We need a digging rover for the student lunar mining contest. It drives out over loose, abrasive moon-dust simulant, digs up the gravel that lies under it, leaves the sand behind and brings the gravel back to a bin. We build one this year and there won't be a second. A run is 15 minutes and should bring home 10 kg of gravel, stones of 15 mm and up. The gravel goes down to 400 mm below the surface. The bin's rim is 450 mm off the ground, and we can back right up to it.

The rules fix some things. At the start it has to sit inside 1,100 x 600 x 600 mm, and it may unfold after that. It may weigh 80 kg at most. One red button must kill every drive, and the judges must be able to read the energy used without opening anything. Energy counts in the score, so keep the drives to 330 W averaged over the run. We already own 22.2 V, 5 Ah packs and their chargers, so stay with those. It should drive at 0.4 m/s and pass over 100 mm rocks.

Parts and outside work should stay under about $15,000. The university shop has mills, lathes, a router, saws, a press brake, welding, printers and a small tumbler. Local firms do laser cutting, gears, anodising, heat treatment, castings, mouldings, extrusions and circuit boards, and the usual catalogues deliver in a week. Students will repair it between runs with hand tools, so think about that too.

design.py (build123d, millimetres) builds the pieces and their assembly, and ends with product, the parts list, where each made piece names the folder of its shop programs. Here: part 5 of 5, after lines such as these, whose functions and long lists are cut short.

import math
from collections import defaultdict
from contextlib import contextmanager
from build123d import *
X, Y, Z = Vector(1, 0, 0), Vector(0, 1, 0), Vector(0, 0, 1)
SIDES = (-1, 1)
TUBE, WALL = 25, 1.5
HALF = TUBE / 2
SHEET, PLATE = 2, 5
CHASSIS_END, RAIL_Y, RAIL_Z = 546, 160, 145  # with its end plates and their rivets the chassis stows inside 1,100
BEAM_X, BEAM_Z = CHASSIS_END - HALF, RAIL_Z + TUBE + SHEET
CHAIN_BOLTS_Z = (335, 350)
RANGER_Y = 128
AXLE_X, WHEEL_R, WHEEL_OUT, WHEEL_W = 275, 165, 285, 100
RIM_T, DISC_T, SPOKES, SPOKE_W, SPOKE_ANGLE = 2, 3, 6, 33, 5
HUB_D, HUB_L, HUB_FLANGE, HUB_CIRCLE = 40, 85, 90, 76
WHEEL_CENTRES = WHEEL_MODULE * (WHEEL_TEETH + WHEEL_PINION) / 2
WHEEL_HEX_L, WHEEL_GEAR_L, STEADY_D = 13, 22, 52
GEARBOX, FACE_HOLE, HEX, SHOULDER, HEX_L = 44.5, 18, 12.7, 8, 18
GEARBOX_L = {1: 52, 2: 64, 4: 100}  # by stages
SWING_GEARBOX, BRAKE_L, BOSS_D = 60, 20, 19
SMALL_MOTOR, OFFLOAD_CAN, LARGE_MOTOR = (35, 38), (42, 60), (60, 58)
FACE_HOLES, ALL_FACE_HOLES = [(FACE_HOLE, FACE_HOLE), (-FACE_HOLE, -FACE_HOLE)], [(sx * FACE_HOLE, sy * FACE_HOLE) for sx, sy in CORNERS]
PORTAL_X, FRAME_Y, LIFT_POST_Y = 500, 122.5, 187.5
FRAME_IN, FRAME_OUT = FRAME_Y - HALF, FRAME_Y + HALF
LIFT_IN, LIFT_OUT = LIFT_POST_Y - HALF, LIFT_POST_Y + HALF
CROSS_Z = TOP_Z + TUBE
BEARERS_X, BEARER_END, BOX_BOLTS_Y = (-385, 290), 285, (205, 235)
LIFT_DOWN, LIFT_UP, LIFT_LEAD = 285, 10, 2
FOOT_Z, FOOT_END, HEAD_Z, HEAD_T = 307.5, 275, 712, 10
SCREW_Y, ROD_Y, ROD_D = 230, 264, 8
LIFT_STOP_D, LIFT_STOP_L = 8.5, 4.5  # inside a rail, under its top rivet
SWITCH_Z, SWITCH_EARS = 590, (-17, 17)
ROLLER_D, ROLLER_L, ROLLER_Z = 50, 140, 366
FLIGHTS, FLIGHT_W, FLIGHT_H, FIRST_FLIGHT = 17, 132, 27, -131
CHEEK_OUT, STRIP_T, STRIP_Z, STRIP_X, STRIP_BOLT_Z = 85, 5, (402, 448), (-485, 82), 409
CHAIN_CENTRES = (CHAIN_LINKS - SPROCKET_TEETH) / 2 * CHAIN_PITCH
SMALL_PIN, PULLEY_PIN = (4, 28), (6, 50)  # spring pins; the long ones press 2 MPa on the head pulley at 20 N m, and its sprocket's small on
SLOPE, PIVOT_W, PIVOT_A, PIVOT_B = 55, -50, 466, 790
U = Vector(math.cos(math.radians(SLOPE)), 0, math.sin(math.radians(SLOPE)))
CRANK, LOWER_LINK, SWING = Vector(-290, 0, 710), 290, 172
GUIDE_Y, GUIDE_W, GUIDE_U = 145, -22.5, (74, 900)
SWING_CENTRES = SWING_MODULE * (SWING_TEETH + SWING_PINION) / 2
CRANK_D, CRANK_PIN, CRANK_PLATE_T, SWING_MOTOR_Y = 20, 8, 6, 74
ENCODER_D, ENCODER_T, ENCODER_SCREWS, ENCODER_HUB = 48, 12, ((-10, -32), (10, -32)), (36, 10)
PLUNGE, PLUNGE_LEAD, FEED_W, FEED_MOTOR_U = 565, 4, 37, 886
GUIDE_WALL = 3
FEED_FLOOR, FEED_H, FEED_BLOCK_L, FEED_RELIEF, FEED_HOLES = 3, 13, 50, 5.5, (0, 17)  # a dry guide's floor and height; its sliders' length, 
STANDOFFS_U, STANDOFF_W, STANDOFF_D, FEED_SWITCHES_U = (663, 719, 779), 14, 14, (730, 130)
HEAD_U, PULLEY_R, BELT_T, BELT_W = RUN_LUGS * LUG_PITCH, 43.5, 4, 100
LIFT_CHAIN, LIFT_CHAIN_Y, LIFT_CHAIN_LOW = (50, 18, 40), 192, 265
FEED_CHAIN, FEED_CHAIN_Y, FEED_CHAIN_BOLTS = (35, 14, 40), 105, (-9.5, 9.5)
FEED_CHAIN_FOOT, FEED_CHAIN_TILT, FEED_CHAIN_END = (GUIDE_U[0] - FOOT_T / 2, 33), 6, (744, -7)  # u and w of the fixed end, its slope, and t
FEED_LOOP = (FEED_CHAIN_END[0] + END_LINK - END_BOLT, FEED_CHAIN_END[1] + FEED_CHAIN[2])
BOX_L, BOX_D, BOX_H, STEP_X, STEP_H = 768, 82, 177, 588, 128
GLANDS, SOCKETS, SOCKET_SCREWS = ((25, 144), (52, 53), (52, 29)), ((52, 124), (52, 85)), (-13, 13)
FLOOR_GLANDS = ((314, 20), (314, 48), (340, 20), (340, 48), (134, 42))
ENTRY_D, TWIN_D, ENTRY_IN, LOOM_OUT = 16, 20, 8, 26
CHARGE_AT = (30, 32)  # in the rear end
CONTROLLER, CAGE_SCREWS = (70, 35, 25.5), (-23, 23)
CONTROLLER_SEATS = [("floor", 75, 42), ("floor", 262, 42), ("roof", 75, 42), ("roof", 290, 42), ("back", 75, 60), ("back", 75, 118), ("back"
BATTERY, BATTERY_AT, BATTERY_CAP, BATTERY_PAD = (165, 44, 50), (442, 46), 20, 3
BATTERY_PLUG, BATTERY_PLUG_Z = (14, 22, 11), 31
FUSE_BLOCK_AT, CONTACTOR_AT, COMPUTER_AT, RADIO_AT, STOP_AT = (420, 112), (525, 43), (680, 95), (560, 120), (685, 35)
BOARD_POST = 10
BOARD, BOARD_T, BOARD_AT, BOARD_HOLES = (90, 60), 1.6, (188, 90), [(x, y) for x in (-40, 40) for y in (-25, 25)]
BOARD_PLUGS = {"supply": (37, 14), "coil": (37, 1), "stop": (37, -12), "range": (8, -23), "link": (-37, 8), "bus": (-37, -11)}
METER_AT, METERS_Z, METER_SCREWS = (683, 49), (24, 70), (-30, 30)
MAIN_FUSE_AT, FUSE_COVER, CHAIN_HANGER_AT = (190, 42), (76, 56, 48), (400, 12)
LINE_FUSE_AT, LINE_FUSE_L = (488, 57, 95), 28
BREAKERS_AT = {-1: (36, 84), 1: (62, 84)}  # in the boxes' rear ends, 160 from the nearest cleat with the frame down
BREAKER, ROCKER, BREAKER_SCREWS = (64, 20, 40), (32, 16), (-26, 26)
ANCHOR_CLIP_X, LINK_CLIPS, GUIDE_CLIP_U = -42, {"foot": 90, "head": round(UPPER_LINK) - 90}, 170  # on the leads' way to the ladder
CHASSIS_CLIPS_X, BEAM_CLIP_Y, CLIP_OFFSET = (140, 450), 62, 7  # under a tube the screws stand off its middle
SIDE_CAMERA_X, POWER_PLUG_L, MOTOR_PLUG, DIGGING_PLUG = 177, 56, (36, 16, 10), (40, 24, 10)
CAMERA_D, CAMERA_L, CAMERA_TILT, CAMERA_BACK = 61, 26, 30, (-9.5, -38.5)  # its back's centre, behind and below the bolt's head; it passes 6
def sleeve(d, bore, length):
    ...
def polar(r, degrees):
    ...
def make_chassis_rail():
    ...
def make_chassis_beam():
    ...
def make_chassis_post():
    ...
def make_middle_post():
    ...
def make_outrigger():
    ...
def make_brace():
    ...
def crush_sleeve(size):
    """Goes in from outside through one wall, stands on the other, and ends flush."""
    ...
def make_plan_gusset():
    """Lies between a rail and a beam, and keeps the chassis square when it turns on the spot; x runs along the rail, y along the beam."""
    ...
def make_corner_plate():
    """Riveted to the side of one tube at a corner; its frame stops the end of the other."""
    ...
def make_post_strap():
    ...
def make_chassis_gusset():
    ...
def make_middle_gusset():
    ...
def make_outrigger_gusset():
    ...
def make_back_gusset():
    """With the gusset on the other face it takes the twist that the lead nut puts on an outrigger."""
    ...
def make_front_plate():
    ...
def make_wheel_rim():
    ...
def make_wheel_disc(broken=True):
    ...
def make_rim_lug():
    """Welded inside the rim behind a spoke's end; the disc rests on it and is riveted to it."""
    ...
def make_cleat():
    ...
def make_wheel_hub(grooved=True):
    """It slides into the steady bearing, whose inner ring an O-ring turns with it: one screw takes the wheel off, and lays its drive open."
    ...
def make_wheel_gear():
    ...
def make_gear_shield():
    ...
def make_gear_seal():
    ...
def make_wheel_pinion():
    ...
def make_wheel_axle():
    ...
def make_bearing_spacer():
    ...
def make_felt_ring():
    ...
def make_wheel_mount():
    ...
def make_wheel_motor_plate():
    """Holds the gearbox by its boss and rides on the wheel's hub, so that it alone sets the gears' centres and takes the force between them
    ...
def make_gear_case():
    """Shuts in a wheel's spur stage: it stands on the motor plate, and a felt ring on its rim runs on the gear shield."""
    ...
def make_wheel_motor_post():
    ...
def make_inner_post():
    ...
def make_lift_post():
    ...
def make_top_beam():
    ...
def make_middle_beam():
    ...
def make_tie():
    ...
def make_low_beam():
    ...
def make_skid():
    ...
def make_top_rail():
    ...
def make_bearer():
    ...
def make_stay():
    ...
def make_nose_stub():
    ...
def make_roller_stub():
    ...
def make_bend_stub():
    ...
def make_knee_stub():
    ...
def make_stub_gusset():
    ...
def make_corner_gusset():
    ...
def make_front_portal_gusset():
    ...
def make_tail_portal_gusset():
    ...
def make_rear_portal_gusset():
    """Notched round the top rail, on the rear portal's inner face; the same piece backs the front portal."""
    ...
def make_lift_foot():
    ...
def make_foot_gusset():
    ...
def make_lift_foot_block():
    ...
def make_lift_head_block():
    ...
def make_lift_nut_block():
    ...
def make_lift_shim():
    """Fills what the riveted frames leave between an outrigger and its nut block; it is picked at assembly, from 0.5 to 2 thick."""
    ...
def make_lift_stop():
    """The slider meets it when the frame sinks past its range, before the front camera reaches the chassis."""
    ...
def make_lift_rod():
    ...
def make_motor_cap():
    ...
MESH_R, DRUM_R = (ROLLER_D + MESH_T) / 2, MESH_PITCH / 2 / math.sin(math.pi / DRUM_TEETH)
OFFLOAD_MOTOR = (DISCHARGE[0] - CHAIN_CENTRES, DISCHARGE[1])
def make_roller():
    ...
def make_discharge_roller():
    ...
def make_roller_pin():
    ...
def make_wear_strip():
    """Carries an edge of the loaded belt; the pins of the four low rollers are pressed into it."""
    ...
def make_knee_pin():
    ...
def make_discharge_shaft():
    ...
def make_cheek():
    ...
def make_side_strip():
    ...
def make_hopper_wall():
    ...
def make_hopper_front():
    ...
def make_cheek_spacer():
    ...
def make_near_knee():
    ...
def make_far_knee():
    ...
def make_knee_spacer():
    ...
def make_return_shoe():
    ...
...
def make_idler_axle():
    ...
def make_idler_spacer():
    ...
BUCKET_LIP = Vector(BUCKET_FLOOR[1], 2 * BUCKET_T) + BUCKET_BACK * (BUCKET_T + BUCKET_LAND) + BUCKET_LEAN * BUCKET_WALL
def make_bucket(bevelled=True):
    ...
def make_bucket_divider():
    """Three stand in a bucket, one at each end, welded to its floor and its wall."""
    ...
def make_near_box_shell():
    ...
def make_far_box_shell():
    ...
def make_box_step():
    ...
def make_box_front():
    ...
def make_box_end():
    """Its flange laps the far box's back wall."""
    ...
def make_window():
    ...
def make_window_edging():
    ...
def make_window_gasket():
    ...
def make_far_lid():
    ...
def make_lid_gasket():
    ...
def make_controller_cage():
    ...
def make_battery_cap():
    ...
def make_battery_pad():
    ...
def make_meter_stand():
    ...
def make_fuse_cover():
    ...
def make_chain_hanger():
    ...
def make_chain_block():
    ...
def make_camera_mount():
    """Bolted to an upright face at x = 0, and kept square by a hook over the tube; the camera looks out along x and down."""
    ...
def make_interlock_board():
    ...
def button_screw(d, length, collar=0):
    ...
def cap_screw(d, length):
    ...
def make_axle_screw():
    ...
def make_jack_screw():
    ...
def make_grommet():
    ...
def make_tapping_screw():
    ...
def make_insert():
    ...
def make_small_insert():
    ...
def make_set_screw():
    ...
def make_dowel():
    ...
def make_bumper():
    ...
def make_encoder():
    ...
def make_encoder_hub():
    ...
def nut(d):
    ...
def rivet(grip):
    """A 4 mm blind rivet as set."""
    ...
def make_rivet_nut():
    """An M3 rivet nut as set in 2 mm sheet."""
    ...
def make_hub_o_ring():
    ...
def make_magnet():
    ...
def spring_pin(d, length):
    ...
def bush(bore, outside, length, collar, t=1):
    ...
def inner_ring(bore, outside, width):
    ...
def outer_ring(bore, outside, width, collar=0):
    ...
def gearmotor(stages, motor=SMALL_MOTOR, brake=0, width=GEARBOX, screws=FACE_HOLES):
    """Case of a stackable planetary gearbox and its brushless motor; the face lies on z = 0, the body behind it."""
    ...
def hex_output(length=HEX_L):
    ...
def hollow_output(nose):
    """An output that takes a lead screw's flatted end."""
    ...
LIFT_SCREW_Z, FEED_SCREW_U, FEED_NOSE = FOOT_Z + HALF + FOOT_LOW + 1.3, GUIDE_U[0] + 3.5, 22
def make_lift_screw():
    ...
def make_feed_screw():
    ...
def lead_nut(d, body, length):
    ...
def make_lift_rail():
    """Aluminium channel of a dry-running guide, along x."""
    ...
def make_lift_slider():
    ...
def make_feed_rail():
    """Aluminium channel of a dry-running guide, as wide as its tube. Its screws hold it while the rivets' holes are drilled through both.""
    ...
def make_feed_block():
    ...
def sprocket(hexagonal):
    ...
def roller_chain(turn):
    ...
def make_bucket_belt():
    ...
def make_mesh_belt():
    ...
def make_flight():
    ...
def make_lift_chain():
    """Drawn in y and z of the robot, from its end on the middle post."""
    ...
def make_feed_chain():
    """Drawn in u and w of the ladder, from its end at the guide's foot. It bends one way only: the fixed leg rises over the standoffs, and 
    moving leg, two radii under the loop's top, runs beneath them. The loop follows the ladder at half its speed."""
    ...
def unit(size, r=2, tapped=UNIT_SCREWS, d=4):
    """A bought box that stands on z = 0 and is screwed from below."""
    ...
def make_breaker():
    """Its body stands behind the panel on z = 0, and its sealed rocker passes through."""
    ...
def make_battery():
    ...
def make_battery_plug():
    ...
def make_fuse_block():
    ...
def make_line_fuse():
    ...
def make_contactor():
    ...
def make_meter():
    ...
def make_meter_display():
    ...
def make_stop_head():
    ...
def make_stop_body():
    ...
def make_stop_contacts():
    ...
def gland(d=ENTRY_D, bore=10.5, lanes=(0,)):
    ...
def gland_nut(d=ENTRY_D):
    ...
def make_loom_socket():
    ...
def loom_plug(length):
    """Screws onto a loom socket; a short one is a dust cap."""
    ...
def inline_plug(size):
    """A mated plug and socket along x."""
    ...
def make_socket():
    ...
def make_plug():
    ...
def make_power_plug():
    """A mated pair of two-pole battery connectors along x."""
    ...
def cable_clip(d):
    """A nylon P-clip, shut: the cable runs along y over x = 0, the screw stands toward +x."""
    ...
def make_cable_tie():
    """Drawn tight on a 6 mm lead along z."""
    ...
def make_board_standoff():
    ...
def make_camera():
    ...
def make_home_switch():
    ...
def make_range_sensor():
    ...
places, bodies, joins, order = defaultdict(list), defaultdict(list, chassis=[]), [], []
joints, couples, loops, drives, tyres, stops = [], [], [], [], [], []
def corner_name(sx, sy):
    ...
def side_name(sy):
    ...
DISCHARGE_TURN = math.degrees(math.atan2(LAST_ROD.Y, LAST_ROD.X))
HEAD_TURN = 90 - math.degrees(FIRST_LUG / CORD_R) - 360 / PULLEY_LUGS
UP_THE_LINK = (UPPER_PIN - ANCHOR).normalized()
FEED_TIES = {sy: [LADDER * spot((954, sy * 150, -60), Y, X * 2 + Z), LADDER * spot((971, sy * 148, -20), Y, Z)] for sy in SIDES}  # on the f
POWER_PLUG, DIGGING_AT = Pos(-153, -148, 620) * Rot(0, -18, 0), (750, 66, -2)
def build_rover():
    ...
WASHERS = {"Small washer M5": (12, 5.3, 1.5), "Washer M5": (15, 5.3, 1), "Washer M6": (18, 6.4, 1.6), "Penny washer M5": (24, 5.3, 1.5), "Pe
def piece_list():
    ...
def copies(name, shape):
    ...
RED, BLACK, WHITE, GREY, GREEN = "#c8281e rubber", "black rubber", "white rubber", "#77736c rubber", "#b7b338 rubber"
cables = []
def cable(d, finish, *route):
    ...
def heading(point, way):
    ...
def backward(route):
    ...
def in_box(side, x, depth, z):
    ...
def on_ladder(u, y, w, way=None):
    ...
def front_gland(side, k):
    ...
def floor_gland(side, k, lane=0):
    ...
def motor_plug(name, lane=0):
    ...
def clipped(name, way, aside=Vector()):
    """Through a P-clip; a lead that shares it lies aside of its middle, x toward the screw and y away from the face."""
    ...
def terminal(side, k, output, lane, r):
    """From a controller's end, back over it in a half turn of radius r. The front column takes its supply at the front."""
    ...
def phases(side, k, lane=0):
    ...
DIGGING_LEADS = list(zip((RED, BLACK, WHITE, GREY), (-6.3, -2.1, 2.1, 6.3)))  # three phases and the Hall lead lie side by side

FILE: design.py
def wire_box(side):
    at = lambda x, depth, z: in_box(side, x, depth, z)
    count, out, (fuse_x, fuse_z) = 7 if side < 0 else 6, Y * side, FUSE_BLOCK_AT
    for column, k in enumerate(k for k in (3, 6, 1, 2, 5, 4, 0) if k < count):
        for finish, s in ((RED, 1), (BLACK, -1)):
            x, depth = fuse_x - 48 + 16 * column, 48 + 3 * column + 2 * s
            feed = [heading(at(x, 22, fuse_z + 2.5 * s), out), heading(at(x - 26, depth, fuse_z + 8 * s - 2 * column), -X)]
            end = terminal(side, k, False, 8 * s, 15)
            belly = [at(250 - 9 * k, 72 - 2 * column, 88 + s * (38 - 9 * k))] if CONTROLLER_SEATS[k][1] < 100 else []
            cable(4, finish, *feed, *belly, *backward(end if belly else end[:1]))
    ring = [k for k in (0, 4, 5, 2, 3, 6, 1) if k < count]
    for first, second in zip(ring, ring[1:]):
        ends = [terminal(side, k, False, 0, 13) for k in (first, second)]
        cable(2.5, GREEN, *ends[0], (ends[0][2][0] + ends[1][2][0]) / 2 + out * 12 - X * 25 * (ends[0][2][1].X < 0) + X * 25 * (ends[1][2][1].X > 0), *backward(ends[1]))
    cable(6, BLACK, *phases(side, 2), heading(at(14, *SOCKETS[0]), -X))
    for finish, lane in DIGGING_LEADS if side > 0 else [(BLACK, 0)]:
        cable(4 if side > 0 else 6, finish, *phases(side, 5, lane), heading(at(14, SOCKETS[1][0] + lane, SOCKETS[1][1]), -X))
    cable(5, GREY, heading(at(BOX_L - ENTRY_IN, *CHARGE_AT), -X), at(590, 30, 28), heading(at(BATTERY_AT[0] + BATTERY[0] / 2, BATTERY_AT[1], 26), -X))


def wire_power():
    at = lambda x, depth, z: in_box(-1, x, depth, z)
    pad = lambda name, s=0: heading(at(BOARD_AT[0] + BOARD_PLUGS[name][0], SHEET + BOARD_POST + BOARD_T, BOARD_AT[1] + BOARD_PLUGS[name][1] + 2.5 * s), -Y)
    plug = BATTERY[0] / 2 + BATTERY_PLUG[0]
    pack, fuse_end, meter = BATTERY_AT[0] - plug, FUSE_BLOCK_AT[0] + 65, METER_AT[0] - 42
    stud_in, stud_out = (at(CONTACTOR_AT[0] + x, CONTACTOR_AT[1], BOX_H - SHEET - 64) for x in (13, -13))
    cable(6, RED, heading(at(pack, 51, 36), -X), at(300, 68, 50), at(222, 56, 44), heading(at(MAIN_FUSE_AT[0] + 5, MAIN_FUSE_AT[1], 0), -Z))
    cable(6, BLACK, heading(at(pack, 41, 36), -X), heading(at(pack - 22, 40, 60), Z), at(pack - 24, 30, 92), heading(at(FUSE_BLOCK_AT[0] - 65, 12, 122), X))
    stud = lambda side, z: in_box(side, BOX_L - SHEET - BREAKER[2], BREAKERS_AT[side][0], BREAKERS_AT[side][1] + z)
    cable(6, RED, heading(at(MAIN_FUSE_AT[0] - 5, MAIN_FUSE_AT[1], 0), Z), at(215, 66, 72), at(360, 74, 66), at(540, 66, 64), at(620, 38, 50), heading(stud(-1, -22), X))
    cable(6, RED, heading(stud(-1, 22) - X * 3, -Z), heading(at(703, 34, 73), -X), heading(at(640, 24, 70), -X), heading(at(620, 44, 66), -Y), heading(at(meter, 63, METERS_Z[1] - 8), X))
    cable(6, RED, heading(at(meter, 63, METERS_Z[1] + 10), -X), at(575, 52, 78), heading(stud_in, Z))
    cable(6, RED, heading(stud_out, -Z), heading(at(CONTACTOR_AT[0] + 8, 36, 88), X), at(552, 20, 92), at(530, 9, 98), heading(at(fuse_end, 12, 98), -X))
    for finish, s, z in ((BLACK, -1, METERS_Z[1] + 2), (BLACK, -1, METERS_Z[0]), (RED, 1, METERS_Z[0] + 8)):
        cable(2.5, finish, heading(at(fuse_end, 12, 88 + 2 * s), X), at(560, 30 + 6 * s, 70), at(600, 55, z + 12), heading(at(meter, 63, z), X))
    fused = lambda s: heading(at(*LINE_FUSE_AT) + X * s * LINE_FUSE_L / 2, X)
    cable(2.5, RED, pad("supply", 1), at(270, 56, 116), at(420, 68, 96), fused(-1))
    cable(2.5, RED, fused(1), at(526, 52, 93), heading(stud_in - Y * 2, Z))
    cable(2.5, BLACK, pad("supply", -1), at(262, 42, 108), heading(at(FUSE_BLOCK_AT[0] - 65, 14, 132), X))
    for finish, s in ((WHITE, 1), (BLACK, -1)):
        cable(2.5, finish, pad("coil", s), at(265, 58, 104 + 6 * s), at(400, 72, 142 + 4 * s), heading(at(CONTACTOR_AT[0] - 27, CONTACTOR_AT[1], 146 + 4 * s), X))
        cable(2.5, RED, pad("stop", s), at(275, 62, 82 + 4 * s), at(440, 70, 76 + 4 * s), at(590, 44, 94 + 5 * s), heading(at(STOP_AT[0] - 19, STOP_AT[1], 96 + 6 * s), X))
    link = lambda sy: [*front_gland(sy, 0), (-452, sy * 196, 812), (-442, sy * 170, 750), (-402, sy * 153, 715), (-370, sy * 148, 692), heading((-368.5, sy * 120, 668), Y * -sy)]
    far = lambda x, depth, z: in_box(1, x, depth, z)
    computer = lambda z: heading(far(COMPUTER_AT[0] - 55, 38, z), X)
    cable(6, GREY, pad("link"), at(130, 50, 112), at(60, 42, 143), *link(-1), *backward(link(1)), far(60, 42, 143), far(300, 66, 118), far(540, 50, 108), computer(104))
    cable(2.5, GREEN, pad("bus"), at(130, 44, 66), *backward(terminal(-1, 0, False, 0, 13)))
    cable(2.5, GREEN, *terminal(1, 1, False, 0, 13)[:2], far(380, 70, 70), far(560, 50, 72), computer(70))
    pole = lambda depth: heading(far(BATTERY_AT[0] + plug, depth, 36), X)
    cable(4, RED, pole(51), far(640, 62, 46), heading(stud(1, -22), X))
    cable(4, RED, heading(stud(1, 22), -X), heading(far(COMPUTER_AT[0], 47, 106), -Y))
    cable(4, BLACK, pole(41), far(570, 36, 50), computer(56))
    for finish, s in ((RED, 1), (BLACK, -1)):
        cable(5, finish, heading(at(FUSE_BLOCK_AT[0] - 65, 14, 100 + 6 * s), -X), at(322, 40, 84), at(314, 38 + 3 * s, 46), *floor_gland(-1, 0, 3 * s),
              (-90, -186, 638 - 5 * s), heading((POWER_PLUG * Pos(POWER_PLUG_L / 2, -8 * s)).position, -Plane(POWER_PLUG).x_dir))
    cable(4, GREY, heading(far(RADIO_AT[0], 27, RADIO_AT[1]), Y), heading(far(590, 60, 124), X), heading(far(COMPUTER_AT[0] - 30, 47, 124), -Y))
    cable(10, BLACK, heading((POWER_PLUG * Pos(-POWER_PLUG_L / 2, 0)).position, -Plane(POWER_PLUG).x_dir), *clipped("power plug", -X), (-280, -147, 623), *clipped("near branch", -X),
          heading((-384, -143, 631), (-1, 0, -0.2)), heading((-414, -112, 630), Y), *(heading((BEARERS_X[0], y, CROSS_Z - HALF - 6), Y) for y in (-50, 50)),  # in the lee of the front bearer
          heading((-414, 112, 630), Y), heading((-384, 146, 640), (1, 0.1, 0.5)), *clipped("far branch", X), heading((-230, 150, 668), X), heading((-160, 166, 648), (1, 0.5, -0.5)), heading((-118, 204, 632), (1, 0.5, 0)),
          *backward(floor_gland(1, 0)), far(322, 18, 70), heading(far(FUSE_BLOCK_AT[0] - 65, 13, 105), X))
    front, side = (p * Pos(0, s * CAMERA_D / 2, CAMERA_L / 2) for p, s in zip(places["Depth camera"], (-1, 1)))
    cable(4.5, BLACK, heading(front.position, Y), (-524, 68, 520), (-520, 88, 570), (-480, 92, 606), (-432, 112, 614), (-424, 165, 634), (-436, 200, 700),
          (-448, 230, 736), *backward(front_gland(1, 1)), far(120, 70, 62), far(400, 74, 84), far(570, 52, 88), computer(88))
    cable(4.5, BLACK, heading(side.position, X), (245, -172, 618), (268, -162, 658), heading((273, -125, 675), Y), heading((273, 125, 675), Y), heading((235, 168, 672), -X),
          (40, 180, 660), (-36, 232, 645), *backward(floor_gland(1, 3)), far(346, 70, 70), far(420, 74, 78), far(570, 50, 80), computer(80))
    return pad("range")


def wire_wheels(range_plug):
    first, r, low = CHAIN_BOLTS_Z[1] + 8, LIFT_CHAIN[2], LIFT_CHAIN_LOW
    outer, can = LIFT_CHAIN_Y + 2 * r, SMALL_MOTOR[0] / 2

    def through_chain(lane, sx):
        return [(lane - 14, -234, 646), heading((lane, -260, 645), (0, -1, -0.5)), heading((lane, -outer, 618), -Z), "chassis", heading((lane, -outer, low + r), -Z),
                heading((lane, -LIFT_CHAIN_Y - r, low), Y), heading((lane, -LIFT_CHAIN_Y, low + r), Z), heading((lane, -LIFT_CHAIN_Y, first + 4), Z),
                heading((lane + sx * 22, -190, first + 26), X * sx), heading((lane + sx * 44, -186, first), -Z), heading((sx * 58, -182, 230), -Z)]

    def under_rail(sx, aside):
        return [(sx * 64, -180, 150), (sx * 82, -177, 129), *(stop for x in CHASSIS_CLIPS_X for stop in clipped(f"{corner_name(sx, -1)} rail {x}", X * sx, X * aside))]

    at = lambda x, depth, z: in_box(-1, x, depth, z)
    for k, gland_no, lane, sx, sy in ((4, 4, -17, -1, 1), (1, 1, -10, -1, -1), (3, 2, 10, 1, -1), (6, 3, 17, 1, 1)):
        x, depth = FLOOR_GLANDS[gland_no]
        drop = heading(at(x, depth + 7, 36), -Z) if k == 4 else at(x + 2, depth + 14, 52) if depth < 30 else at(x - 6, depth, 52)
        inside = [*phases(-1, k)[:2 if k == 4 else 3], drop, *floor_gland(-1, gland_no)]
        under = [heading((-267, -216, 644), Y), heading((-264, -197, 662), (0.3, 0, 1)), heading((-236, -199, 682), X), *clipped("wheel", X), (-110, -194, 670), (-70, -196, 655)] if gland_no == 4 else [at(x + 20, 38, -44)]
        plug, motor_z = motor_plug(corner_name(sx, sy) + " wheel"), WHEEL_R + WHEEL_CENTRES
        if sy < 0:
            onward = [(sx * 76, -170, 178), heading((sx * 125, -RAIL_Y, 162), X * sx), *plug, heading((sx * 232, -RAIL_Y, 162), X * sx), heading((sx * AXLE_X, -RAIL_Y, motor_z - can), Z)]
        else:
            onward = [*under_rail(sx, 1.5 * (sx < 0)), (sx * 528, -128, 132), *clipped(corner_name(sx, -1) + " beam", Y), *clipped(corner_name(sx, 1) + " beam", Y),
                      (sx * 528, 128, 132), *clipped(f"{corner_name(sx, 1)} rail {CHASSIS_CLIPS_X[1]}", X * -sx),
                      *plug, (sx * 352, 174, 130), heading((sx * 334, 177, 165), Z), heading((sx * 329, 177, 208), Z), (sx * 323, 164, 232), heading((sx * (AXLE_X + can), RAIL_Y, motor_z), X * -sx)]
        cable(6, BLACK, *inside, *under, *through_chain(lane, sx), *onward)
    top = BEAM_Z + HALF
    cable(3, BLACK, range_plug, at(176, 46, 62), at(100, 56, 56), *front_gland(-1, 1), (-446, -258, 718), (-434, -248, 676), (-418, -200, 655), (-385, -164, 650), (-320, -156, 648),
          (-293, -156, 632), (-280, -153, 602), *clipped("range", X), (-158, -152, 582), (-122, -168, 606), (-75, -236, 634), *through_chain(-13.5, -1), *under_rail(-1, -3), (-508, -144, 129), heading((-515.2, -134, 152), Z), heading((-515.2, -130, 176), Z), heading((-BEAM_X + 10, -RANGER_Y, top + 10), -X))
    cable(3, GREY, "chassis", heading((-BEAM_X, 16 - RANGER_Y, top + 8), Y), heading((-BEAM_X, 0, top + 2), Y), heading((-BEAM_X, RANGER_Y - 16, top + 8), Y))


def wire_lifts():
    can = lambda sx, sy, y=0, z=0: heading((sx * (PORTAL_X - SMALL_MOTOR[0] / 2), sy * (SCREW_Y + y), HEAD_Z + HEAD_T + GEARBOX_L[1] + 7 + z), X * sx)
    for sy in SIDES:
        for finish, lane in ((RED, -1), (BLACK, 0), (WHITE, 1)):
            cable(3, finish, heading(in_box(sy, -32, SOCKETS[0][0] + 7 * lane, SOCKETS[0][1]), -X), can(-1, sy, 3.5 * lane))
        cable(3, GREY, heading(in_box(sy, -32, SOCKETS[0][0], SOCKETS[0][1] + 4.5), -X), can(-1, sy, 0, 4))
        for sx in SIDES:
            cable(3, BLACK, heading((sx * (PORTAL_X - 11), sy * (LIFT_IN - 5), SWITCH_Z + 11), Z), heading((sx * 479, sy * 169, 630), Z), heading((sx * 479, sy * 168, 685), Z),
                  (sx * 462, sy * 196, 745), (sx * 460, sy * 222, 772), can(sx, sy, 0, -4))
    behind = lambda sy: [*motor_plug(corner_name(1, sy) + " lift"), heading((380, sy * 184, 700), X), (425, sy * 205, 735), (448, sy * 228, 776), can(1, sy, 0, 2)]
    cable(6, BLACK, *phases(-1, 0), *front_gland(-1, 2), heading((-452, -214, 712), Y), heading((-420, -184, 700), X), *behind(-1))
    cable(6, BLACK, *phases(1, 3), in_box(1, 334, 32, 70), *floor_gland(1, 2), (-30, 204, 645), (40, 186, 680), heading((120, 184, 700), X), *behind(1))

def wire_ladder():
    def up_the_link(sy, lane, aside=Vector()):
        """Under the top rail and along the upper link. The leads cross both its pins' axes, so that the swing bends them and does not pull."""
        name, turned = side_name(sy), Vector(-aside.X, aside.Y)
        return [heading((-400, sy * (170 + lane), 708), X), heading((-125, sy * (170 + lane), 690), X), *clipped(name + " anchor", -Z, aside),
                heading((-70 + aside.X, sy * 110, 616 - aside.Y), (-0.5, -sy, 0)), heading((-88 + aside.X, sy * (76 - aside.Y), 660), Z),
                *(stop for end in LINK_CLIPS for stop in clipped(f"{name} link {end}", UP_THE_LINK, turned)), name + " guide"]

    starts = {-1: [heading(in_box(-1, -32, *SOCKETS[1]), -X), (-456, -218, 752), (-440, -186, 722), *up_the_link(-1, 5)],
              1: [*phases(1, 0), *front_gland(1, 2), heading((-452, 212, 712), -Y), *up_the_link(1, 11, polar(3, 0))]}
    for sy in SIDES:
        motor = FEED_MOTOR_U + GEARBOX_L[1] + 24
        cable(6, BLACK, *starts[sy], on_ladder(804, sy * 81, -67), on_ladder(838, sy * 130, -62), *motor_plug(side_name(sy) + " feed"),
              *(heading((tie * Pos(0, 0, 2 * s)).position, Plane(tie).z_dir) for tie in FEED_TIES[sy] for s in SIDES), on_ladder(motor, sy * GUIDE_Y, FEED_W - SMALL_MOTOR[0] / 2, (0, 0, 1)))
        guide, outside, inside = side_name(sy) + " guide", GUIDE_Y + HALF + 4, GUIDE_Y - HALF - 4
        sensor_plug = lambda y: on_ladder(FEED_MOTOR_U + GEARBOX_L[1] - 10, sy * y, FEED_W - GEARBOX / 2, (0, 0, 1))
        cable(3, BLACK, guide, on_ladder(FEED_SWITCHES_U[0] + 11, sy * (outside + 1), GUIDE_W + 9, (1, 0, 0.3)), on_ladder(770, sy * outside, -8),
              on_ladder(890, sy * outside, -14, (1, 0, 0)), sensor_plug(GUIDE_Y + 8))
        cable(5, BLACK, guide, on_ladder(FEED_SWITCHES_U[1], sy * inside, GUIDE_W - 11, (0, 0, -1)), on_ladder(160, sy * 136, -76), on_ladder(215, sy * 136, -66), on_ladder(290, sy * 135, -41),
              on_ladder(375, sy * 134, -62), on_ladder(425, sy * 135, -56), *(on_ladder(u, sy * 135.5, -39, (1, 0, 0)) for u in (PIVOT_A, 895)), sensor_plug(GUIDE_Y - 8))
    r, (foot, foot_w), (loop, loop_w) = FEED_CHAIN[2], FEED_CHAIN_FOOT, FEED_LOOP
    up, down = (1, 0, 0), (-1, 0, 0)
    for k, (finish, lane) in enumerate(DIGGING_LEADS):
        y, under = FEED_CHAIN_Y + lane, GUIDE_Y + 1.6 + lane
        cable(4, finish, heading(in_box(1, -32, SOCKETS[1][0] + lane, SOCKETS[1][1]), -X), (-456 - lane, 214, 754), (-440 - lane, 176 + lane, 722), *up_the_link(1, lane - 4, polar(4, 270 - 60 * k)),
              on_ladder(PIVOT_B, 77 - lane, PIVOT_W, (1, 0.1, 0.6)), on_ladder(838 + lane, 114, -48, (0, 1, 0.2)), on_ladder(812, under, -39.2, down), on_ladder(PIVOT_A - 30, under, -39.2, down),
              *clipped("guide", -U, polar(2.9, (315, 45, 225, 135)[k])),
              on_ladder(66, 124 + lane, -46), on_ladder(26, y + 3, -6, (0, 0, 1)), on_ladder(foot - 4, y, foot_w, (1, 0, 0.06)), "ladder",
              on_ladder(loop - 2, y, loop_w + r, (1, 0, 0.055)), on_ladder(loop + r, y, loop_w, (0, 0, -1)), on_ladder(loop, y, loop_w - r, down),
              on_ladder(715, y, loop_w - r, down), on_ladder(692 - lane, 85, -5, (0, -1, 0)), on_ladder(715, DIGGING_AT[1] - lane, DIGGING_AT[2], up), *motor_plug("digging", -lane),
              on_ladder(HEAD_U - CHAIN_CENTRES - LARGE_MOTOR[0] / 2, 66.2 - 4.2 * (k // 2), 4.2 * (k % 2) - 2.1, up))
    swing = lambda x, y, z: Vector(CRANK.X + x, y, CRANK.Z - SWING_CENTRES + z)
    can, can_y, plug = SMALL_MOTOR[0] / 2, SWING_MOTOR_Y - GEARBOX_L[4], motor_plug("swing")
    under_eave = lambda lane, z: [swing(52 + lane / 2, 55, z - 14), heading(swing(37, 15, z), -Y)]
    cable(6, BLACK, *phases(1, 4)[:2], heading(in_box(1, 134, 49, 36), -Z), *floor_gland(1, 4), heading((-260, 217, 644), (0.4, -1, 0)), heading((-232, 164, 650), (0.4, -1, 0)),
          *clipped("swing", -Z), *plug, *under_eave(0, 0), heading(swing(can, can_y - 25, 0), -X))
    cable(3, RED, plug[-1], *under_eave(-5, 5), heading(swing(37, can_y - 25, 5), -Y), heading(swing(can, can_y - SMALL_MOTOR[1] - BRAKE_L / 2, 0), -X))
    encoder_y = CRANK_PLATE_T + ENCODER_T / 2 - FRAME_IN
    cable(3, GREY, plug[-1], *under_eave(5, 9), heading(swing(37, -70, 9), -Y), heading(swing(46, encoder_y, 45), Z), heading(swing(ENCODER_D / 2, encoder_y, SWING_CENTRES), -X))
    x, z = OFFLOAD_MOTOR
    cable(6, BLACK, *phases(1, 1), in_box(1, 308, 46, 46), *floor_gland(1, 1), (-50, 236, 634), (50, 176, 626), *motor_plug("offload"), *clipped("offload", X), (300, 144, 612), (x - 20, 130, z + 4),
          heading((x, 92, z), -Y), heading((x, GEARBOX_L[2] + OFFLOAD_CAN[1] + PLATE - CHEEK_OUT, z), -Y))


def cable_list():
    for side in SIDES:
        wire_box(side)
    wire_wheels(wire_power())
    wire_lifts()
    wire_ladder()
    return cables


if __name__ == "__main__":
    build_rover()
    assembly = Compound(children=[
        *copies("Chassis beam", make_chassis_beam()),  # Chassis beam
        *copies("Crush sleeve M5", crush_sleeve(5)),  # Crush sleeve M5
        *copies("Crush sleeve M6", crush_sleeve(6)),  # Crush sleeve M6
        *copies("Plan gusset", make_plan_gusset()),  # Plan gusset
        *copies("Chassis rail", make_chassis_rail()),  # Chassis rail
        *copies("Screw M6x60", button_screw(6, 60)),  # Screw M6x60
        *copies("Lock nut M6", nut(6)),  # Lock nut M6
        *copies("Corner plate", make_corner_plate()),  # Corner plate
        *copies("Post strap", make_post_strap()),  # Post strap
        *copies("Chassis post", make_chassis_post()),  # Chassis post
        *copies("Brace", make_brace()),  # Brace
        *copies("Chassis gusset", make_chassis_gusset()),  # Chassis gusset
        *copies("Rivet", rivet(SHEET + WALL)),  # Rivet
        *copies("Outrigger", make_outrigger()),  # Outrigger
        *copies("Outrigger gusset", make_outrigger_gusset()),  # Outrigger gusset
        *copies("Back gusset", make_back_gusset()),  # Back gusset
        *copies("Magnet", make_magnet()),  # Magnet
        *copies("Middle post", make_middle_post()),  # Middle post
        *copies("Middle gusset", make_middle_gusset()),  # Middle gusset
        *copies("Range sensor", make_range_sensor()),  # Range sensor
        *copies("Screw M4x30", button_screw(4, 30)),  # Screw M4x30
        *copies("Front plate", make_front_plate()),  # Front plate
        *copies("Wheel mount", make_wheel_mount()),  # Wheel mount
        *copies("Wheel axle", make_wheel_axle()),  # Wheel axle
        *copies("Axle screw, thread lock", make_axle_screw()),  # Axle screw, thread lock
        *copies("Screw M6x45", button_screw(6, 45)),  # Screw M6x45
        *copies("Wheel motor post", make_wheel_motor_post()),  # Wheel motor post
        *copies("Wheel motor plate", make_wheel_motor_plate()),  # Wheel motor plate
        *copies("Wheel gearmotor", gearmotor(2)),  # Wheel gearmotor
        *copies("Wheel gearmotor output", hex_output(WHEEL_HEX_L)),  # Wheel gearmotor output
        *copies("Screw M5x16", button_screw(5, 16)),  # Screw M5x16
        *copies("Wheel pinion", make_wheel_pinion()),  # Wheel pinion
        *copies("Washer M6", sleeve(*WASHERS["Washer M6"])),  # Washer M6
        *copies("Screw M6x16, thread lock", button_screw(6, 16)),  # Screw M6x16, thread lock
        *copies("Gear case", make_gear_case()),  # Gear case
        *copies("Tapping screw", make_tapping_screw()),  # Tapping screw
        *copies("Gear seal", make_gear_seal()),  # Gear seal
        *copies("Gear shield", make_gear_shield()),  # Gear shield
        *copies("Steady bearing outer ring", outer_ring(HUB_D, STEADY_D, 7, 54)),  # Steady bearing outer ring
        *copies("Steady bearing inner ring", inner_ring(HUB_D, STEADY_D, 7)),  # Steady bearing inner ring
        *copies("Screw M6x20, thread lock", button_screw(6, 20)),  # Screw M6x20, thread lock
        *copies("Wheel rim", make_wheel_rim()),  # Wheel rim
        *copies("Wheel disc", make_wheel_disc()),  # Wheel disc
        *copies("Rim lug", make_rim_lug()),  # Rim lug
        *copies("Wheel rivet", rivet(DISC_T + SHEET)),  # Wheel rivet
        *copies("Cleat", make_cleat()),  # Cleat
        *copies("Wheel hub", make_wheel_hub()),  # Wheel hub
        *copies("Hub O-ring", make_hub_o_ring()),  # Hub O-ring
        *copies("Wheel gear", make_wheel_gear()),  # Wheel gear
        *copies("Wheel bearing outer ring", outer_ring(15, 32, 9)),  # Wheel bearing outer ring
        *copies("Wheel bearing inner ring", inner_ring(15, 32, 9)),  # Wheel bearing inner ring
        *copies("Felt ring", make_felt_ring()),  # Felt ring
        *copies("Bearing spacer", make_bearing_spacer()),  # Bearing spacer
        *copies("Chain block", make_chain_block()),  # Chain block
        *copies("Lift cable chain", make_lift_chain()),  # Lift cable chain
        *copies("Screw M5x45", button_screw(5, 45)),  # Screw M5x45
        *copies("Lock nut M5", nut(5)),  # Lock nut M5
        *copies("Top beam", make_top_beam()),  # Top beam
        *copies("Inner post", make_inner_post()),  # Inner post
        *copies("Middle beam", make_middle_beam()),  # Middle beam
        *copies("Tie", make_tie()),  # Tie
        *copies("Lift post", make_lift_post()),  # Lift post
        *copies("Home switch", make_home_switch()),  # Home switch
        *copies("Front portal gusset", make_front_portal_gusset()),  # Front portal gusset
        *copies("Lift foot", make_lift_foot()),  # Lift foot
        *copies("Foot gusset", make_foot_gusset()),  # Foot gusset
        *copies("Lift rail", make_lift_rail()),  # Lift rail
        *copies("Lift slider", make_lift_slider()),  # Lift slider
        *copies("Lift stop", make_lift_stop()),  # Lift stop
        *copies("Stop rivet", rivet(LIFT_STOP_L + SHEET + WALL)),  # Stop rivet
        *copies("Low beam", make_low_beam()),  # Low beam
        *copies("Top rail", make_top_rail()),  # Top rail
        *copies("Rear portal gusset", make_rear_portal_gusset()),  # Rear portal gusset
        *copies("Tail portal gusset", make_tail_portal_gusset()),  # Tail portal gusset
        *copies("Nose stub", make_nose_stub()),  # Nose stub
        *copies("Corner gusset", make_corner_gusset()),  # Corner gusset
        *copies("Roller stub", make_roller_stub()),  # Roller stub
        *copies("Stub gusset", make_stub_gusset()),  # Stub gusset
        *copies("Bend stub", make_bend_stub()),  # Bend stub
        *copies("Knee stub", make_knee_stub()),  # Knee stub
        *copies("Skid", make_skid()),  # Skid
        *copies("Long rivet", rivet(SHEET + STRIP_T)),  # Long rivet
        *copies("Discharge roller", make_discharge_roller()),  # Discharge roller
        *copies("Discharge shaft", make_discharge_shaft()),  # Discharge shaft
        *copies("Hub pin", spring_pin(*SMALL_PIN)),  # Hub pin
        *copies("Pulley pin", spring_pin(*PULLEY_PIN)),  # Pulley pin
        *copies("Cheek", make_cheek()),  # Cheek
        *copies("Flanged bearing outer ring", outer_ring(12, 28, 8, 30.5)),  # Flanged bearing outer ring
        *copies("Flanged bearing inner ring", inner_ring(12, 28, 8)),  # Flanged bearing inner ring
        *copies("Return shoe", make_return_shoe()),  # Return shoe
        *copies("Offload gearmotor", gearmotor(2, OFFLOAD_CAN)),  # Offload gearmotor
        *copies("Offload gearmotor output", hex_output()),  # Offload gearmotor output
        *copies("Grommet", make_grommet()),  # Grommet
        *copies("Roller", make_roller()),  # Roller
        *copies("Bush 10", bush(10.04, 12, 10, 18)),  # Bush 10
        *copies("Knee pin", make_knee_pin()),  # Knee pin
        *copies("Screw M5x16, thread lock", button_screw(5, 16)),  # Screw M5x16, thread lock
        *copies("Motor sprocket", sprocket(True)),  # Motor sprocket
        *copies("Set screw", make_set_screw()),  # Set screw
        *copies("Head sprocket", sprocket(False)),  # Head sprocket
        *copies("Offload chain", roller_chain(DISCHARGE_TURN)),  # Offload chain
        *copies("Offload cover", make_drive_cover()),  # Offload cover
        *copies("Screw M4x25", button_screw(4, 25)),  # Screw M4x25
        *copies("Cheek spacer", make_cheek_spacer()),  # Cheek spacer
        *copies("Screw M5x55", button_screw(5, 55)),  # Screw M5x55
        *copies("Roller pin", make_roller_pin()),  # Roller pin
        *copies("Wear strip", make_wear_strip()),  # Wear strip
        *copies("Penny washer M5", sleeve(*WASHERS["Penny washer M5"])),  # Penny washer M5
        *copies("Screw M5x40, thread lock", button_screw(5, 40)),  # Screw M5x40, thread lock
        *copies("Mesh belt", make_mesh_belt()),  # Mesh belt
        *copies("Flight", make_flight()),  # Flight
        *copies("Side strip", make_side_strip()),  # Side strip
        *copies("Near knee", make_near_knee()),  # Near knee
        *copies("Insert", make_insert()),  # Insert
        *copies("Screw M4x12", button_screw(4, 12)),  # Screw M4x12
        *copies("Near hopper wall", make_hopper_wall()),  # Near hopper wall
        *copies("Screw M4x8", button_screw(4, 8)),  # Screw M4x8
        *copies("Knee spacer", make_knee_spacer()),  # Knee spacer
        *copies("Screw M5x50", button_screw(5, 50)),  # Screw M5x50
        *copies("Screw M5x35", button_screw(5, 35)),  # Screw M5x35
        *copies("Stay", make_stay()),  # Stay
        *copies("Screw M5x40", button_screw(5, 40)),  # Screw M5x40
        *copies("Far knee", make_far_knee()),  # Far knee
        *copies("Far hopper wall", make_hopper_wall()),  # Far hopper wall
        *copies("Hopper front", make_hopper_front()),  # Hopper front
        *copies("Bearer", make_bearer()),  # Bearer
        *copies("Screw M5x60", button_screw(5, 60)),  # Screw M5x60
        *copies("Camera mount", make_camera_mount()),  # Camera mount
        *copies("Depth camera", make_camera()),  # Depth camera
        *copies("Screw M3x8", button_screw(3, 8)),  # Screw M3x8
        *copies("Cap screw M5x65", cap_screw(5, 65)),  # Cap screw M5x65
        *copies("Lift nut block", make_lift_nut_block()),  # Lift nut block
        *copies("Bush 8", bush(8.06, 10, 10, 15)),  # Bush 8
        *copies("Cap screw M4x10", cap_screw(4, 10)),  # Cap screw M4x10
        *copies("Lift shim", make_lift_shim()),  # Lift shim
        *copies("Lift foot block", make_lift_foot_block()),  # Lift foot block
        *copies("Short bush 8", bush(8.04, 10, 7.5, 15)),  # Short bush 8
        *copies("Lift screw", make_lift_screw()),  # Lift screw
        *copies("Lift nut", lead_nut(10, 16, 20)),  # Lift nut
        *copies("Lift rod", make_lift_rod()),  # Lift rod
        *copies("Lift head block", make_lift_head_block()),  # Lift head block
        *copies("Screw bearing outer ring", outer_ring(8, 22, 7)),  # Screw bearing outer ring
        *copies("Screw bearing inner ring", inner_ring(8, 22, 7)),  # Screw bearing inner ring
        *copies("Lift gearmotor", gearmotor(1)),  # Lift gearmotor
        *copies("Lift gearmotor output", hollow_output(0)),  # Lift gearmotor output
        *copies("Screw M5x20", button_screw(5, 20)),  # Screw M5x20
        *copies("Screw M5x30", button_screw(5, 30)),  # Screw M5x30
        *copies("Motor cap", make_motor_cap()),  # Motor cap
        *copies("Screw M3x10", button_screw(3, 10)),  # Screw M3x10
        *copies("Cross shaft", make_cross_shaft()),  # Cross shaft
        *copies("Swing gear", make_swing_gear()),  # Swing gear
        *copies("Crank pin", spring_pin(CRANK_PIN, 35)),  # Crank pin
        *copies("Near crank plate", make_near_crank_plate()),  # Near crank plate
        *copies("Crank bush", bush(20.07, 24, 8.5, 30, 2.5)),  # Crank bush
        *copies("Lower link", make_lower_link()),  # Lower link
        *copies("Bush 12", bush(12.04, 14, 15, 20)),  # Bush 12
        *copies("Far crank plate", make_far_crank_plate()),  # Far crank plate
        *copies("Swing encoder", make_encoder()),  # Swing encoder
        *copies("Swing encoder hub", make_encoder_hub()),  # Swing encoder hub
        *copies("Swing bracket", make_swing_bracket()),  # Swing bracket
        *copies("Dowel", make_dowel()),  # Dowel
        *copies("Swing hood", make_swing_hood()),  # Swing hood
        *copies("Swing stop", make_swing_stop()),  # Swing stop
        *copies("Bumper", make_bumper()),  # Bumper
        *copies("Swing gearmotor", gearmotor(4, brake=BRAKE_L, width=SWING_GEARBOX, screws=ALL_FACE_HOLES)),  # Swing gearmotor
        *copies("Swing gearmotor output", hex_output()),  # Swing gearmotor output
        *copies("Swing pinion", make_swing_pinion()),  # Swing pinion
        *copies("Screw M6x35, thread lock", button_screw(6, 35)),  # Screw M6x35, thread lock
        *copies("Pivot plate", make_pivot_plate()),  # Pivot plate
        *copies("Pivot spacer", make_pivot_spacer()),  # Pivot spacer
        *copies("Upper link", make_upper_link()),  # Upper link
        *copies("Pivot pin", make_pivot_pin()),  # Pivot pin
        *copies("Guide tube", make_guide_tube()),  # Guide tube
        *copies("Feed rail", make_feed_rail()),  # Feed rail
        *copies("Feed block", make_feed_block()),  # Feed block
        *copies("Rail rivet", rivet(FEED_FLOOR + GUIDE_WALL)),  # Rail rivet
        *copies("Cap screw M4x6, thread lock", cap_screw(4, 6)),  # Cap screw M4x6, thread lock
        *copies("Cap screw M4x16", cap_screw(4, 16)),  # Cap screw M4x16
        *copies("Cap screw M4x25", cap_screw(4, 25)),  # Cap screw M4x25
        *copies("Guide foot", make_guide_foot()),  # Guide foot
        *copies("Feed bearing outer ring", outer_ring(8, 22, 7, 25)),  # Feed bearing outer ring
        *copies("Feed bearing inner ring", inner_ring(8, 22, 7)),  # Feed bearing inner ring
        *copies("Carriage", make_carriage()),  # Carriage
        *copies("Feed screw", make_feed_screw()),  # Feed screw
        *copies("Feed nut", lead_nut(14, 20, 30)),  # Feed nut
        *copies("Small washer M5", sleeve(*WASHERS["Small washer M5"])),  # Small washer M5
        *copies("Screw M5x10, thread lock", button_screw(5, 10)),  # Screw M5x10, thread lock
        *copies("Feed motor bracket", make_feed_motor_bracket()),  # Feed motor bracket
        *copies("Feed gearmotor", gearmotor(1)),  # Feed gearmotor
        *copies("Feed gearmotor output", hollow_output(FEED_NOSE)),  # Feed gearmotor output
        *copies("Spoil guard", make_spoil_guard()),  # Spoil guard
        *copies("Screw M5x12", button_screw(5, 12)),  # Screw M5x12
        *copies("Pivot sleeve", make_pivot_sleeve()),  # Pivot sleeve
        *copies("Long pivot pin", make_long_pivot_pin()),  # Long pivot pin
        *copies("Chain shelf", make_chain_shelf()),  # Chain shelf
        *copies("Chain angle", make_chain_angle()),  # Chain angle
        *copies("Spine", make_spine()),  # Spine
        *copies("Tail slider", make_tail_slider()),  # Tail slider
        *copies("Tail shaft", make_tail_shaft()),  # Tail shaft
        *copies("Tail pulley", make_tail_pulley()),  # Tail pulley
        *copies("Penny washer M6", sleeve(*WASHERS["Penny washer M6"])),  # Penny washer M6
        *copies("Screw M6x12, nylon patch", button_screw(6, 12)),  # Screw M6x12, nylon patch
        *copies("Tension lug", make_tension_lug()),  # Tension lug
        *copies("Nut M8", nut(8)),  # Nut M8
        *copies("Jack screw", make_jack_screw()),  # Jack screw
        *copies("Idler axle", make_idler_axle()),  # Idler axle
        *copies("Standoff", make_standoff()),  # Standoff
        *copies("Standoff flange", make_standoff_flange()),  # Standoff flange
        *copies("Idler spacer", make_idler_spacer()),  # Idler spacer
        *copies("Idler", make_idler()),  # Idler
        *copies("Washer M5", sleeve(*WASHERS["Washer M5"])),  # Washer M5
        *copies("Head spacer", make_head_spacer()),  # Head spacer
        *copies("Head pulley", make_head_pulley()),  # Head pulley
        *copies("Head shaft", make_head_shaft()),  # Head shaft
        *copies("Near head plate", make_near_head_plate()),  # Near head plate
        *copies("Digging gearmotor", gearmotor(2, LARGE_MOTOR)),  # Digging gearmotor
        *copies("Digging gearmotor output", hex_output()),  # Digging gearmotor output
        *copies("Far head plate", make_far_head_plate()),  # Far head plate
        *copies("Cap screw M6x130", cap_screw(6, 130)),  # Cap screw M6x130
        *copies("Bucket chain", roller_chain(HEAD_TURN)),  # Bucket chain
        *copies("Drive cover", make_drive_cover()),  # Drive cover
        *copies("Bucket belt", make_bucket_belt()),  # Bucket belt
        *copies("Bucket", make_bucket()),  # Bucket
        *copies("Bucket divider", make_bucket_divider()),  # Bucket divider
        *copies("Belt screw", button_screw(5, 12, 11.8)),  # Belt screw
        *copies("Near box shell", make_near_box_shell()),  # Near box shell
        *copies("Box front", make_box_front()),  # Box front
        *copies("Box rivet", rivet(2 * SHEET)),  # Box rivet
        *copies("Main breaker", make_breaker()),  # Main breaker
        *copies("Main fuse", unit((52, 30, 26))),  # Main fuse
        *copies("Fuse cover", make_fuse_cover()),  # Fuse cover
        *copies("Box step", make_box_step()),  # Box step
        *copies("Stop button body", make_stop_body()),  # Stop button body
        *copies("Stop button head", make_stop_head()),  # Stop button head
        *copies("Stop button contacts", make_stop_contacts()),  # Stop button contacts
        *copies("Chain hanger", make_chain_hanger()),  # Chain hanger
        *copies("Contactor", make_contactor()),  # Contactor
        *copies("Board standoff", make_board_standoff()),  # Board standoff
        *copies("Screw M3x6", button_screw(3, 6)),  # Screw M3x6
        *copies("Interlock board", make_interlock_board()),  # Interlock board
        *copies("Rivet nut", make_rivet_nut()),  # Rivet nut
        *copies("Fuse block", make_fuse_block()),  # Fuse block
        *copies("Gland", gland()),  # Gland
        *copies("Gland nut", gland_nut()),  # Gland nut
        *copies("Split gland", gland(bore=4.6)),  # Split gland
        *copies("Twin gland", gland(TWIN_D, 5.1, (-3, 3))),  # Twin gland
        *copies("Twin gland nut", gland_nut(TWIN_D)),  # Twin gland nut
        *copies("Loom socket", make_loom_socket()),  # Loom socket
        *copies("Loom plug", loom_plug(22)),  # Loom plug
        *copies("Charge socket", make_loom_socket()),  # Charge socket
        *copies("Charge cap", loom_plug(10)),  # Charge cap
        *copies("Blue socket", make_socket()),  # Blue socket
        *copies("Lock nut M3", nut(3)),  # Lock nut M3
        *copies("Blue plug", make_plug()),  # Blue plug
        *copies("Green socket", make_socket()),  # Green socket
        *copies("Green plug", make_plug()),  # Green plug
        *copies("Motor controller", unit(CONTROLLER, tapped=[])),  # Motor controller
        *copies("Swing controller", unit(CONTROLLER, tapped=[])),  # Swing controller
        *copies("Controller cage", make_controller_cage()),  # Controller cage
        *copies("Battery pad", make_battery_pad()),  # Battery pad
        *copies("Battery", make_battery()),  # Battery
        *copies("Battery cap", make_battery_cap()),  # Battery cap
        *copies("Small insert", make_small_insert()),  # Small insert
        *copies("Battery plug", make_battery_plug()),  # Battery plug
        *copies("Line fuse", make_line_fuse()),  # Line fuse
        *copies("Meter stand", make_meter_stand()),  # Meter stand
        *copies("Energy meter", make_meter()),  # Energy meter
        *copies("Meter display", make_meter_display()),  # Meter display
        *copies("Window gasket", make_window_gasket()),  # Window gasket
        *copies("Window", make_window()),  # Window
        *copies("Window edging", make_window_edging()),  # Window edging
        *copies("Screw M3x12", button_screw(3, 12)),  # Screw M3x12
        *copies("Far box shell", make_far_box_shell()),  # Far box shell
        *copies("Logic breaker", make_breaker()),  # Logic breaker
        *copies("Box end", make_box_end()),  # Box end
        *copies("Computer", unit((110, 90, 45))),  # Computer
        *copies("Radio", unit((90, 60, 25))),  # Radio

        *copies("Lid gasket", make_lid_gasket()),  # Lid gasket
        *copies("Far lid", make_far_lid()),  # Far lid
        *copies("Feed cable chain", make_feed_chain()),  # Feed cable chain
        *copies("Lock nut M4", nut(4)),  # Lock nut M4
        *copies("Power plug", make_power_plug()),  # Power plug
        *copies("Cable clip 3", cable_clip(3)),  # Cable clip 3
        *copies("Cable clip 6", cable_clip(6)),  # Cable clip 6
        *copies("Cable clip 10", cable_clip(10)),  # Cable clip 10
        *copies("Cable clip 12", cable_clip(12)),  # Cable clip 12
        *copies("Cable tie", make_cable_tie()),  # Cable tie
        *copies("Motor plug", inline_plug(MOTOR_PLUG)),  # Motor plug
        *copies("Digging plug", inline_plug(DIGGING_PLUG)),  # Digging plug
    ])

    product = {
        "name": "Lunar regolith excavation rover",
        "yearly": 1,
        "pieces": piece_list(),
        "bodies": dict(bodies),
        "joins": joins,
        "joints": joints,
        "stops": stops,
        "loops": loops,
        "couples": couples,
        "drives": drives,
        "rolls": {"along": [-1, 0, 0], "wheels": tyres},
        # Two cable chains of stiff links, each fast to two bodies; they roll along their U and never pull taut
        "slings": [["Lift cable chain-1", "chassis", "frame"], ["Feed cable chain-1", "far guide", "ladder"]],
        "digs": [*(c for b in bodies if b in ("ladder", "tail pulley") or "idler" in b for c in bodies[b]), *(c for tyre in tyres for c in tyre[2:])],
        # The first load is ten brim-full buckets, as they are where the cut's face shuts them, the second a full hopper.
        "tools": [{"on": "Bucket-22", "at": tuple((places["Bucket"][-1] * Pos(BUCKET_LIP.X, 0, BUCKET_LIP.Y)).position), "payload_kg": 1},
                  {"on": "Mesh belt-1", "at": (FIRST_FLIGHT - 40, 0, ROLLER_Z + MESH_R), "payload_kg": 10}],
        # Drive rail, 22.2 V, 80 A peak: near battery, 100 A main fuse, main breaker, upper meter, contactor, near fuse block; a 50 A branch runs through the red
        #   plug to the far fuse block. Each of the 13 controllers has a fuse (15 A, digging 40 A) and a red and a black lead of 4 mm2.
        #   Digging at 20 N m and 1650 degrees a second is 575 W at the pulley and 32 A from the pack; its controller draws 35 A at most, and gives the motor
        #   31 A (40 A peak) through three single leads of 4 mm2. With the far feed (2 A) that is all that the branch carries in the cut.
        # Stop rail, 22.2 V, 0.2 A: from the live side of the contactor through a 2 A line fuse to the interlock board, through the stop button to the contactor's coil.
        #   The button drops the contactor, and with it every drive and the swing brake's output; the brake then shuts.
        # Logic rail, 22.2 V, 1.2 A: far battery, logic breaker, computer, and from it radio and both cameras (USB, 5 V). Sensor rail, 5 V, 0.1 A: from the board.
        # Each pack is charged and balanced in its box, with its breaker off, at 5 A through the capped socket in the box's rear end.
        # Near controllers: the four wheels (floor sockets, lift chain), front near lift (blue plug), rear near lift (low front socket), near feed (green plug).
        # Far controllers: front far lift (blue plug), digging (green plug, feed chain), far feed (low front socket), rear far lift, offload and swing (floor sockets).
        # A black motor cable carries the three phases and the Hall encoder; the front lifts and the digging motor have three loose phase leads and a grey
        #   encoder lead. Each home switch plugs into its motor's encoder socket, and reaches the controller with the Hall signals.
        # The swing controller frees the brake (24 V, 0.25 A, red lead) and reads the absolute encoder on the cross shaft (5 V, grey lead), both through its motor's plug.
        # The range sensors reach the board through the lift chain and the middle front socket; the grey cable between the boxes takes their signals, the stop's
        #   state and the CAN bus (yellow) to the computer.
        "cables": cable_list(),
        "tolerances": {"together": [["Far crank plate", "Swing bracket"]]},
        "order": order,
        "show": [
            {"move": {"roll": 300}, "seconds": 1},
            {"move": {"lift": -LIFT_DOWN, "plunge": 490, "bucket belt": -2880, "offload belt": 360}, "seconds": 2.5},
            {"move": {"lift": 0, "plunge": 0, "bucket belt": -3600}, "seconds": 1.5},
            {"move": {"swing": SWING, "roll": 0}, "seconds": 2},
            {"move": {"offload belt": 1380}, "seconds": 1, "steady": True},
            {"move": {"lift": -LIFT_DOWN}, "seconds": 1},
        ],
        # A run is 5 minutes of digging at 750 W and 10 of driving and unloading at 120 W: 83 of the drive pack's 111 Wh, 330 W in the mean.
        "spec": {"grams": 55000, "volts": 22.2, "watts": 330, "run_hours": 0.25},
    }
